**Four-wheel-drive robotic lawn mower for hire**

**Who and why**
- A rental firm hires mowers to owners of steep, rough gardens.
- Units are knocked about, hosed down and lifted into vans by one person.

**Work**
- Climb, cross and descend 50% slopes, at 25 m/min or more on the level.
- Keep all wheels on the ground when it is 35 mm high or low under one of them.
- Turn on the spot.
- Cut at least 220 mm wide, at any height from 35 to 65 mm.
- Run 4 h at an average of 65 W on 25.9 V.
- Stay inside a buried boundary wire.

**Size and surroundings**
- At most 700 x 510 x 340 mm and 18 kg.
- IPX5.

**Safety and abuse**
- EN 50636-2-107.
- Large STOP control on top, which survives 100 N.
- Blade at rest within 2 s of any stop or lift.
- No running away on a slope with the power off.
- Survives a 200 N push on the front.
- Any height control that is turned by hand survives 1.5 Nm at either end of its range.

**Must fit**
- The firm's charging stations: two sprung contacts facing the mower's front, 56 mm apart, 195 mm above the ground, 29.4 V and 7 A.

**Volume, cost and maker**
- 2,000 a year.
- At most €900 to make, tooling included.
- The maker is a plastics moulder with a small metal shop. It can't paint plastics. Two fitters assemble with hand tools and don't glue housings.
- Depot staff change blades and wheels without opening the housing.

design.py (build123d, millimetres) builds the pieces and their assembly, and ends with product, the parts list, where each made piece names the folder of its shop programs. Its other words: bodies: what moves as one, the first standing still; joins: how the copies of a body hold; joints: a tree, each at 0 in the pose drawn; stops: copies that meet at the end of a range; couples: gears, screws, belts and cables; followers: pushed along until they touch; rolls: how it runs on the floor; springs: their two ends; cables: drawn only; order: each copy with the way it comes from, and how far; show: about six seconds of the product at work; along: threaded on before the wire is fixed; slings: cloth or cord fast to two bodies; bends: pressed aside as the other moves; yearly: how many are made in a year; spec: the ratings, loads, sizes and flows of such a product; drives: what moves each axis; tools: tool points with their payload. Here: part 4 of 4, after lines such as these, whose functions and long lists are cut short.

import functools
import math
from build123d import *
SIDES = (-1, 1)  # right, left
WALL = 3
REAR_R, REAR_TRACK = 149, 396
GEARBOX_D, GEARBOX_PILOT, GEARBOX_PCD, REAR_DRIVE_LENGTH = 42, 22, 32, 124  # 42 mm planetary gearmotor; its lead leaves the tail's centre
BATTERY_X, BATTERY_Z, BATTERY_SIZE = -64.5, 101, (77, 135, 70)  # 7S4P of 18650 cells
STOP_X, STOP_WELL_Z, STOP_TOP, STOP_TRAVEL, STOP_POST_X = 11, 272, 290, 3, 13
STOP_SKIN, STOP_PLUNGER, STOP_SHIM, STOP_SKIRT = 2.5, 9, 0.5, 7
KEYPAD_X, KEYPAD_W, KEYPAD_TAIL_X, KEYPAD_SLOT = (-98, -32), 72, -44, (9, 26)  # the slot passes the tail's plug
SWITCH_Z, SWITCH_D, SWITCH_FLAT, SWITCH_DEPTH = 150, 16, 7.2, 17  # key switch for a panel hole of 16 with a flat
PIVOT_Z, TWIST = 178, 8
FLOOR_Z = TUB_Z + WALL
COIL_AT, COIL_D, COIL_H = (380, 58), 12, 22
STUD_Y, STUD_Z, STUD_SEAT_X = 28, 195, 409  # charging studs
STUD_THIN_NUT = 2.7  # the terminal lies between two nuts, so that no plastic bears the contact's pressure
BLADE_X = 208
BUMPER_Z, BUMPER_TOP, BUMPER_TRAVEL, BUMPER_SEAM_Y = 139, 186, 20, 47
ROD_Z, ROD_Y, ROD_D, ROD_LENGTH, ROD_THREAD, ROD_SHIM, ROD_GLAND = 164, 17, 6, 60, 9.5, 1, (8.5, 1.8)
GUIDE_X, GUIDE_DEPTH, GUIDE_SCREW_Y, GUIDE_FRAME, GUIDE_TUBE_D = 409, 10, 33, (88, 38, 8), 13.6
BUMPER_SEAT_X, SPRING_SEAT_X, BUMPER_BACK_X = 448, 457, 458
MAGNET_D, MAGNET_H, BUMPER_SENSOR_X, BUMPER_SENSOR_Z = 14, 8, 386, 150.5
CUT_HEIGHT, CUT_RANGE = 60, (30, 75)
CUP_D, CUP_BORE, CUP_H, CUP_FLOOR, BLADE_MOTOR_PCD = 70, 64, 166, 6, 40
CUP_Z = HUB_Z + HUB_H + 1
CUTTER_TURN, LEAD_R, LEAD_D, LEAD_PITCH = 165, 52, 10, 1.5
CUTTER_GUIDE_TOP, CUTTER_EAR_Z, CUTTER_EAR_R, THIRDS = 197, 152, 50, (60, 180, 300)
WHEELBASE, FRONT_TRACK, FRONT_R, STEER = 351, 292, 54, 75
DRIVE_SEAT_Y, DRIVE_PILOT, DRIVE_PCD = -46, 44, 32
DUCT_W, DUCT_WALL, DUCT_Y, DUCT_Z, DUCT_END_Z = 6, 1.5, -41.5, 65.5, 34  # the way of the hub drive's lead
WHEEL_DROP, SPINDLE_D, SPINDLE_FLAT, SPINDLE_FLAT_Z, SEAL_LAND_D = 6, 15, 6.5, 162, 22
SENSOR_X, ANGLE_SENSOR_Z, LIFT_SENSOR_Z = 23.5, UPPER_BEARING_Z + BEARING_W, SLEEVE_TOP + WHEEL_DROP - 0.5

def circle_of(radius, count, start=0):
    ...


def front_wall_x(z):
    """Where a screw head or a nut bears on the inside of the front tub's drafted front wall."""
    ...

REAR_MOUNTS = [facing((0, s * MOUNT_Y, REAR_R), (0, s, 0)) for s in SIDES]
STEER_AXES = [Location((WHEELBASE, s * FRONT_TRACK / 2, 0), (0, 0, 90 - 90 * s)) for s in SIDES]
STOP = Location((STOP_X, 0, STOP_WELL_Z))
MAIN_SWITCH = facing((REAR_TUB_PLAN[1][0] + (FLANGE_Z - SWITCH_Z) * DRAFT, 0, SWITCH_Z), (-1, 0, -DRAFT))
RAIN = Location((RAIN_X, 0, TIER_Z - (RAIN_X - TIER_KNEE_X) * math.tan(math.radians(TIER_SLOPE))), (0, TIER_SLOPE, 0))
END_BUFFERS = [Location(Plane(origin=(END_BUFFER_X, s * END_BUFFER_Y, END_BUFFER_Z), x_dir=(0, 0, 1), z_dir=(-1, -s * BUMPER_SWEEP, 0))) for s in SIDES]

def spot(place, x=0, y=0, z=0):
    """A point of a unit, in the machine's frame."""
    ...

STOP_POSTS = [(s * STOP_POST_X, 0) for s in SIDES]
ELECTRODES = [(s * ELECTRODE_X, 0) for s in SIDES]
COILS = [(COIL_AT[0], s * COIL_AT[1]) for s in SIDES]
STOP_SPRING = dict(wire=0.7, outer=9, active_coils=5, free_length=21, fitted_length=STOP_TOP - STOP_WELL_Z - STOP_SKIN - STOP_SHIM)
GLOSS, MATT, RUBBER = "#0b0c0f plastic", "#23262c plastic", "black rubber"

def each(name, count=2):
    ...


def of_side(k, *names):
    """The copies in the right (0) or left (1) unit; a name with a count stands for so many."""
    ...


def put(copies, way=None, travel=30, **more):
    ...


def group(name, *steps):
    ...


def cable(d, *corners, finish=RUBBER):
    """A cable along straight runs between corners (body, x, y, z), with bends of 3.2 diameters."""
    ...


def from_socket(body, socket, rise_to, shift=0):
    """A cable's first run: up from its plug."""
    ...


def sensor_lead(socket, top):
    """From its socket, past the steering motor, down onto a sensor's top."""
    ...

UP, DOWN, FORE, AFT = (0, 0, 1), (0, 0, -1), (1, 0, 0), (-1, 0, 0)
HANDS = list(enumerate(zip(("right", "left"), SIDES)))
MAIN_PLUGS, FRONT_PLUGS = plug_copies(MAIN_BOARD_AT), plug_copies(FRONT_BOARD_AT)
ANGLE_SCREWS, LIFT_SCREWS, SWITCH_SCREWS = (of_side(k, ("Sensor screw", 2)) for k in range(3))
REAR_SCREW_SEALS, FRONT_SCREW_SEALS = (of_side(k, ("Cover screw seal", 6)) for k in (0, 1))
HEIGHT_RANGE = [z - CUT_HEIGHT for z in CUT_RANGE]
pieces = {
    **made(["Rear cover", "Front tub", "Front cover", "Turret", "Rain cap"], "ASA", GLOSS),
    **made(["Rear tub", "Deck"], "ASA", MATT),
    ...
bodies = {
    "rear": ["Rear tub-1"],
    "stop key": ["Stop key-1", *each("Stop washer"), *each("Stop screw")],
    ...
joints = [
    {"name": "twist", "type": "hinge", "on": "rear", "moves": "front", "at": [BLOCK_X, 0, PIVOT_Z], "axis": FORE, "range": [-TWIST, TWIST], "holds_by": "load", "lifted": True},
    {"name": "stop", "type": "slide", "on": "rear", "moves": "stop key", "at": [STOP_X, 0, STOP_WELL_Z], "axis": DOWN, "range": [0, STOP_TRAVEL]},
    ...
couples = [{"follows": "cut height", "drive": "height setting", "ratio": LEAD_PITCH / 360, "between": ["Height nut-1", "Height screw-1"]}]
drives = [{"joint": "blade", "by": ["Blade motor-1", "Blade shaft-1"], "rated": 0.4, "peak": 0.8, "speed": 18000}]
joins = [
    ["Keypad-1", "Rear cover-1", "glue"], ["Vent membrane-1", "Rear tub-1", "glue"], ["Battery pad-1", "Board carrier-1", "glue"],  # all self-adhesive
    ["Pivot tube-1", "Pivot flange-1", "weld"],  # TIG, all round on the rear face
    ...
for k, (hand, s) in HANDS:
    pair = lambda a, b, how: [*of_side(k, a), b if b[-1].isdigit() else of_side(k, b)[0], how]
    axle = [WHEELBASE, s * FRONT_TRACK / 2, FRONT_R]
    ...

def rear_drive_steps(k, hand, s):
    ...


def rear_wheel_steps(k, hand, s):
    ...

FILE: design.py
def steering_steps(k, hand, s):
    out, back = (0, s, 0), (0, -s, 0)
    return [group(f"{hand} front wheel", put(of_side(k, "Front rim")), put(of_side(k, "Front tyre"), out, 70), put(of_side(k, "Front cap"), out), put(of_side(k, ("Front cap screw", 3)), back, 70)),
            group(f"{hand} module", put(of_side(k, "Wheel carrier")), put(of_side(k, "Spindle"), UP), put(of_side(k, ("Spindle screw", 4)), DOWN),
                  put(of_side(k, "Lead cover"), DOWN, 110), put(of_side(k, ("Lead cover screw", 2)), UP),  # over the lead, which is drawn through as the drive goes on
                  put(of_side(k, "Hub drive", "Hub shaft"), out, 85), put(of_side(k, ("Hub drive screw", 4)), back), put(of_side(k, "Wheel bearing", "Wheel bearing inner ring"), out, 75),
                  put(f"@{hand} front wheel", out, 75), put(of_side(k, "Front axle washer"), out), put(of_side(k, "Front axle screw"), out), put(f"Centre plug-{k + 3}", out)),
            put(of_side(k, "Steering gear"), UP, 80),
            group(f"{hand} bridge", put(of_side(k, "Steering bridge")), put(of_side(k, "Upper bearing", "Upper bearing inner ring"), UP), put(of_side(k, "Steering motor", "Steering shaft"), UP),
                  put(of_side(k, ("Steering motor screw", 4)), DOWN), put(of_side(k, "Steering pinion"), DOWN), put(of_side(k, "Pinion screw"), (s, 0, 0))),
            put(f"@{hand} bridge", UP, 70), put(of_side(k, ("Bridge screw", 4)), UP, 70), put(of_side(k, "Angle magnet"), UP, 50), put(f"@{hand} module", DOWN, 160),
            put(of_side(k, "Lift magnet"), UP, 50), put(of_side(k, "Spindle circlip"), UP, 50), put(of_side(k, "Spindle grommet"), UP, 50),
            put(of_side(k, "Angle sensor", "Lift sensor"), UP, 50), put([ANGLE_SCREWS[k], LIFT_SCREWS[k]], UP, 50)]


RAIN_UP, RAIN_DOWN = (tuple(Vector(spot(RAIN, z=z)) - Vector(spot(RAIN))) for z in (1, -1))
SWITCH_OUT = tuple(Vector(spot(MAIN_SWITCH, z=1)) - Vector(spot(MAIN_SWITCH)))
END_BUFFERS_OUT = [tuple(Vector(spot(place, z=1)) - Vector(spot(place))) for place in END_BUFFERS]
order = [
    put("Rear tub-1"), put("Vent membrane-1", UP, 120), *[step for k, (hand, s) in HANDS for step in rear_drive_steps(k, hand, s)],
    group("pivot", put("Pivot flange-1"), put("Pivot tube-1", FORE)),
    put("Flange O-ring-1", FORE), put("@pivot", FORE), put(each("Flange screw", 4), FORE, 80), put(each("Twist buffer"), FORE),
    put("Main switch O-ring-1", AFT), put(["Main switch-1", "Main switch key-1"], SWITCH_OUT, 50), put("Main switch nut-1", path=[[-16 * v for v in SWITCH_OUT], [0, 0, 90]]),
    put("Battery-1", UP, 120),
    group("carrier", put("Board carrier-1"), put(each("Standoff", 4), DOWN), put("Battery pad-1", DOWN)), put("@carrier", UP, 60), put(each("Carrier screw", 4), UP, 60),
    group("main board", put("Main board-1"), put(MAIN_PLUGS, UP)), put("@main board", UP, 40), put(each("Main board screw", 4), UP, 40),
    group("front body",
          put("Front tub-1"), *[put(of_side(k, "Lower bearing", "Lower bearing inner ring"), DOWN) for k in (0, 1)], put(each("Spindle seal"), DOWN),
          put("Pivot block-1", path=[[18, 0, 0], [0, 0, 70]]), put(each("Block screw", 4), UP, 60), put("Pivot O-ring-1", AFT), put("Tube O-ring-1", AFT),
          put("Pivot bush-1", AFT), put("Pivot bush-2", path=[[14, 0, 0], [0, 0, 70]]),
          put(each("Stud O-ring"), FORE, 40), put(each("Charging stud"), FORE, 40), *[put(each(name), path=[[-15, 0, 0], [0, 0, 40]]) for name in ("Stud thin nut", "Ring terminal", "Stud nut")],
          put(each("Boundary coil"), UP, 80), put("Deck-1", DOWN, 90), put(each("Deck screw", 8), DOWN, 100),
          put(each("Bumper sensor"), UP, 80), put(SWITCH_SCREWS, UP, 80), put("Guide seal-1", FORE, 40), put("Bumper guide-1", FORE, 60),
          put(each("Bumper guide screw"), path=[[-25, 0, 0], [0, 0, 60]]), put(each("Strap"), UP, 70), put(each("Rod O-ring"), FORE), put(each("Rod shim"), FORE),
          put(each("Bumper spring"), FORE, 40), put("Bellows-1", FORE, 50),
          group("bumper", put("Bumper-1"), put(each("Bumper insert"), AFT), *[put(f"End buffer-{k + 1}", way) for k, way in enumerate(END_BUFFERS_OUT)]), put("@bumper", FORE, 50),
          *[step for k, (hand, _) in HANDS for step in (group(f"{hand} rod", put(of_side(k, "Bumper rod")), put(of_side(k, "Bumper magnet"), FORE, 80)),
                                                        put(f"@{hand} rod", path=[[-75, 0, 0], [0, 0, 70]]))],
          put(each("Strap post"), DOWN, 60), put(each("Strap screw"), DOWN, 70),
          *[step for k, (hand, s) in HANDS for step in steering_steps(k, hand, s)],
          group("height gear", put("Cup collar-1"), put("Height nut-1", DOWN), put("Height screw-1", UP, 70), put("Height O-ring-1", UP), put("Thrust washer-1", DOWN),
                put("Cutter guide-1", DOWN), put("Height washer-1", DOWN, 60), put("Height stop screw-1", DOWN, 60)),
          put("Cup O-ring-1", UP, 80), put("@height gear", UP, 80), put(each("Cutter guide screw", 3), UP, 110),
          group("shield", put("Blade shield-1"), put("Height gauge-1", UP), put("Gauge screw-1", DOWN, 50)),
          group("cutter", put("Motor flange-1"), put("Motor cup-1", UP), put("Motor O-ring-1", UP, 200), put(["Blade motor-1", "Blade shaft-1"], UP, 200),
                put(each("Blade motor screw", 4), DOWN, 40), put("@shield", UP, 200), put(each("Shield screw", 4), DOWN, 50)),
          put("@cutter", DOWN, 260), *[put(f"Collar screw-{k + 1}", (x, y, 0), 15) for k, (x, y) in enumerate(circle_of(1, 3, CUTTER_TURN + THIRDS[0]))],
          group("front board", put("Front board-1"), put(FRONT_PLUGS, UP)), put("@front board", UP, 80), put(each("Front board screw", 4), UP, 80)),
    put("@front body", FORE, 90), put("Pivot circlip-1", path=[[9, 0, 0], [0, 0, 120]]),
    group("front cover", put("Front cover-1"), put("Turret seal-1", UP, 50), put("Turret-1", UP, 50), put(each("Turret screw", 4), DOWN, 110),
          put(of_side(0, ("Electrode seal", 2)), RAIN_UP), put("Rain cap-1", RAIN_UP), put(of_side(1, ("Electrode seal", 2)), RAIN_UP), put(each("Rain electrode"), RAIN_UP),
          put(each("Electrode terminal"), RAIN_DOWN, 50), put(each("Electrode nut"), RAIN_DOWN, 50)),
    put("Front seal-1", UP, 70), put("@front cover", UP, 80), put(FRONT_SCREW_SEALS, DOWN, 180), put(each("Front cover screw", 6), DOWN, 180),
    group("rear cover", put("Rear cover-1"), put("Keypad-1", UP), put("Switch O-ring-1", UP), put(["Stop switch-1", "Stop plunger-1"], UP, 50), put("Switch nut-1", DOWN, 70),
          put(each("Stop O-ring"), UP), put(each("Stop shim"), UP), put(each("Stop spring"), UP), put("Stop key-1", UP), put(each("Stop washer"), DOWN, 70), put(each("Stop screw"), DOWN, 80)),
    put("Rear seal-1", UP), put("@rear cover", UP, 50), put(REAR_SCREW_SEALS, DOWN, 130), put(each("Rear cover screw", 6), DOWN, 130),
    *[step for k, (hand, s) in HANDS for step in rear_wheel_steps(k, hand, s)],
    put("Blade hub-1", DOWN, 50), put("Blade hub washer-1", DOWN), put("Blade hub screw-1", DOWN), put("Blade spacer-1", DOWN), put("Blade-1", DOWN), put(each("Blade screw", 4), DOWN),
]

# Rails. The pack gives 25.9 V (29.4 V full) through a 20 A fuse on the main board. The logic feed leaves behind it by a 2 A fuse and a MOSFET (from it
# 12 V 0.5 A for gate drivers and relays, and on each board 5 V 0.5 A for sensors and 3.3 V 0.2 A). The key switch turns the MOSFET on and enables both relays.
# With the key off, both relays open at once; a timer keeps the MOSFET on for 3 s more, in which the controller brakes the blade, and then nothing is fed.
# Two 30 A relays in series switch the motor rail (11 A rated, 22 A peak). The second closes first and charges the rail through a 22 ohm PTC that bridges the first;
# the controller measures the rail, and so finds a welded contact. At rest the second relay lays the rail on a 1.5 ohm resistor, which brakes all motors through their
# bridges' diodes without any supply: on a slope the wheels creep at 0.1 m/s at most. Once the resistor has slowed the blade, the controller shorts its windings
# by the bridge's lower MOSFETs, and it stops in 1.5 s. Pull-downs hold every bridge off while its controller is in reset. There is no friction brake and no fan.
# The charger's 29.4 V 7 A comes from the two studs, by the two charging leads, a 10 A fuse and an ideal diode (a MOSFET that loses 0.3 W).
# Main board: blade motor (MOSFET bridge, 5.8 A rated, 11 A peak) by the blade cable; rear motors (an L6234 each, 1.7 A rated, 3 A peak) by their leads;
# keypad by its tail; key switch by its lead; STOP by its lead: one contact lies in both relays' coil circuit and so cuts all seven motors, the other is an input.
# The trunk takes the motor rail (4.6 A peak, behind a 5 A fuse), the logic feed and a serial link through the pivot to the front board.
# Front board: hub motors (an L6234 each, 0.9 A rated, 1.8 A peak) by leads through the spindles; steering motors (an L6234 each, 0.5 A peak); inputs for both
# angle sensors, lift sensors, bumper sensors and boundary coils, and for the rain electrodes, each by its own lead. The Hall switches are on while the wheels are
# up and the bumper is out, so a broken lead reads as a lift or a blow. Each motor's lead holds three phases and five Hall wires; the blade motor's thermal switch opens
# its Hall supply, which stops it. A dropped front wheel stops the blade, and so does a tilt of over 33°. On a steep climb the front wheels run light and may drop
# on the ground: that stops the blade too, so the steepest grass is cut downhill.
TERMINAL_X = front_wall_x(STUD_Z) - STUD_THIN_NUT - 2.4
SWITCH_LEAD_X = spot(MAIN_SWITCH, z=5 - SWITCH_DEPTH)[0]
cables = [
    cable(6, *from_socket("rear", "battery", 228), ("rear", BATTERY_X, 104, 228), ("rear", BATTERY_X, 104, 150), ("rear", BATTERY_X, BATTERY_SIZE[1] / 2, 150)),
    cable(3, *from_socket("rear", "main switch", 214), ("rear", SWITCH_LEAD_X, 50, 214), ("rear", SWITCH_LEAD_X, 0, 214), ("rear", SWITCH_LEAD_X, 0, SWITCH_Z + SWITCH_D / 2)),
    cable(3.5, *from_socket("rear", "stop", 238.5), ("rear", STOP_X, 0, 238.5), ("rear", STOP_X, 0, STOP_WELL_Z - 22)),
    cable(1, *from_socket("rear", "keypad", 215), ("rear", KEYPAD_TAIL_X, 0, 255), ("rear", KEYPAD_TAIL_X, 0, 280.2), finish="grey plastic"),
    cable(7, *from_socket("rear", "trunk", 226), ("rear", 29, -2, 226), ("rear", 29, -2, PIVOT_Z - 4.5), ("front", 160, -2, PIVOT_Z - 4.5), ("front", 160, -60, PIVOT_Z - 4.5),
          ("front", 220, -60, 194), *from_socket("front", "trunk", 194)[::-1]),
    cable(7, *from_socket("rear", "blade", 234), ("rear", 37, -2, 234), ("rear", 37, -2, PIVOT_Z + 4.5), ("front", 159, -2, PIVOT_Z + 4.5), ("front", 159, -12, 290),
          ("cutter", BLADE_X, 0, 290), ("cutter", BLADE_X, 0, CUP_Z + CUP_FLOOR + 88)),
    *[cable(1.6, *from_socket("front", "rain", 215, 1.2 * s), *[("front", *spot(RAIN, x, y, z)) for y, z in ((24, -25), (24, -WALL - 1.4), (9, -WALL - 1.4))]) for s, (x, _) in zip(SIDES, ELECTRODES)],
]
for k, (hand, s) in HANDS:
    axis_y, lead_z, lead_x = s * FRONT_TRACK / 2, PIVOT_Z + 1.8 * s, 142.3 - 1.8 * s
    duct_y, duct_z = axis_y + s * DUCT_Y, FRONT_R + DUCT_Z
    cables += [
        cable(5, *from_socket("rear", f"{hand} wheel", 219), ("rear", 40, s * 44, 219), ("rear", 32, s * 44, REAR_R), ("rear", 32, s * 5, REAR_R), ("rear", 0, s * 5, REAR_R),
              ("rear", *spot(REAR_MOUNTS[k], z=-REAR_DRIVE_LENGTH))),
        cable(3, *from_socket("rear", "charge", 243 + 2 * s, -1.5 * s), ("rear", 46 + 2 * s, 22, 243 + 2 * s), ("rear", 46 + 2 * s, 5.5, lead_z), ("front", lead_x, 5.5, lead_z),
              ("front", lead_x, 5.5, 203 + 2 * s), ("front", lead_x, 60, 203 + 2 * s), ("front", 280, 60, 203 + 2 * s), ("front", 372, s * 54, STUD_Z), ("front", TERMINAL_X, s * 54, STUD_Z),
              ("front", TERMINAL_X, s * (STUD_Y + 15), STUD_Z), finish="red plastic" if s > 0 else RUBBER),
        cable(4.5, *from_socket("front", f"{hand} hub", 197), ("front", 322, s * 84, 197), ("front", 324, s * 100, 197), ("front", 322, axis_y, 215), ("front", WHEELBASE, axis_y, 215),
              (f"{hand} carrier", WHEELBASE, axis_y, duct_z), (f"{hand} carrier", WHEELBASE, duct_y, duct_z), (f"{hand} carrier", WHEELBASE, duct_y, FRONT_R + DRIVE_PILOT / 2)),
        cable(4, *from_socket("front", f"{hand} steering", 206), ("front", 345, s * 100.3, 206)),
        sensor_lead(f"{hand} angle", spot(STEER_AXES[k], SENSOR_X - 6.25, z=ANGLE_SENSOR_Z + 5)),
        sensor_lead(f"{hand} lift", spot(STEER_AXES[k], 6.25 - SENSOR_X, z=LIFT_SENSOR_Z + 5)),
        cable(2.5, *from_socket("front", f"{hand} bumper", 178), ("front", 364, s * 4, 178), ("front", 364, s * 4, BUMPER_SENSOR_Z + 1),
              ("front", BUMPER_SENSOR_X + 6, s * 2, BUMPER_SENSOR_Z + 1), ("front", BUMPER_SENSOR_X + 6, s * (ROD_Y - 6), BUMPER_SENSOR_Z + 1)),
        cable(2.5, *from_socket("front", f"{hand} coil", 180), ("front", *COILS[k], 180), ("front", *COILS[k], FLOOR_Z + COIL_H)),
    ]

product = {
    "name": "Four-wheel-drive robotic lawn mower",
    "yearly": 2000,
    "pieces": pieces, "bodies": bodies, "joins": joins, "joints": joints, "couples": couples, "drives": drives, "order": order, "cables": cables,
    "stops": [
        {"joint": "twist", "at": -TWIST, "between": ["Front tub-1", "Twist buffer-1"]}, {"joint": "twist", "at": TWIST, "between": ["Front tub-1", "Twist buffer-2"]},
        {"joint": "stop", "at": 0, "between": ["Stop washer-1", "Rear cover-1"]}, {"joint": "stop", "at": STOP_TRAVEL, "between": ["Stop key-1", "Rear cover-1"]},
        {"joint": "bumper", "at": 0, "between": ["Bumper magnet-1", "Bumper guide-1"]}, {"joint": "bumper", "at": BUMPER_TRAVEL, "between": ["End buffer-1", "Deck-1"]},
        {"joint": "height setting", "at": HEIGHT_RANGE[0] * 360 / LEAD_PITCH, "between": ["Height nut-1", "Thrust washer-1"]},
        {"joint": "height setting", "at": HEIGHT_RANGE[1] * 360 / LEAD_PITCH, "between": ["Cup collar-1", "Height screw-1"]},
        *[{"joint": f"{hand} drop", "at": at, "between": of_side(k, *pair)} for k, (hand, _) in HANDS
          for at, pair in ((0, ("Spindle", "Lower bearing inner ring")), (WHEEL_DROP, ("Lift magnet", "Steering gear")))],
    ],
    "followers": [{"joint": "stop switch", "between": ["Stop plunger-1", "Stop key-1"], "toward": -1}],
    "springs": [
        *[{"copy": f"Stop spring-{k + 1}", "from": ["rear", spot(STOP, x, z=STOP_SHIM)], "to": ["stop key", spot(STOP, x, z=STOP_SHIM + STOP_SPRING["fitted_length"])]} for k, (x, _) in enumerate(STOP_POSTS)],
        *[{"copy": f"Bumper spring-{k + 1}", "from": ["front", [GUIDE_X + GUIDE_DEPTH + ROD_SHIM, s * ROD_Y, ROD_Z]], "to": ["bumper", [SPRING_SEAT_X, s * ROD_Y, ROD_Z]]} for k, s in enumerate(SIDES)],
    ],
    "bends": [["Bellows-1", "Bumper-1"]],
    "slings": [[strap, "front", "bumper"] for strap in each("Strap")],
    "rolls": {"along": FORE, "wheels": [[f"{hand} {end.lower()} wheel", f"{end} tyre-{k + 1}"] for end in ("Rear", "Front") for k, (hand, _) in HANDS]},
    "tools": [{"on": "Blade-1", "at": [BLADE_X, 0, CUT_HEIGHT], "payload_kg": 0}],
    "show": [
        {"move": {"height setting": -15 * 360 / LEAD_PITCH}, "seconds": 1},
        {"move": {"roll": 400, "blade": 2160}, "seconds": 2, "steady": True},
        {"move": {"bumper": BUMPER_TRAVEL, "roll": 400 + BUMPER_TRAVEL, "blade": 2520}, "seconds": 0.3},
        {"move": {"bumper": 0, "roll": 250, "blade": 3600}, "seconds": 1},
        {"move": {"right steering": 30, "left steering": 48, "blade": 4320}, "seconds": 0.8},
        {"move": {"right steering": -48, "left steering": -30, "blade": 5400}, "seconds": 1},
        {"move": {"right steering": 0, "left steering": 0, "stop": STOP_TRAVEL, "blade": 5760}, "seconds": 0.7},
    ],
    "spec": {"size": [640, 460, 300], "grams": 16200, "volts": 25.9, "watts": 65, "ip": 5, "run_hours": 4,
             "loads": [{"joint": "bumper", "newtons": 200}, {"joint": "stop", "newtons": 100}, {"joint": "height setting", "newton_metres": 1.5}]},
}
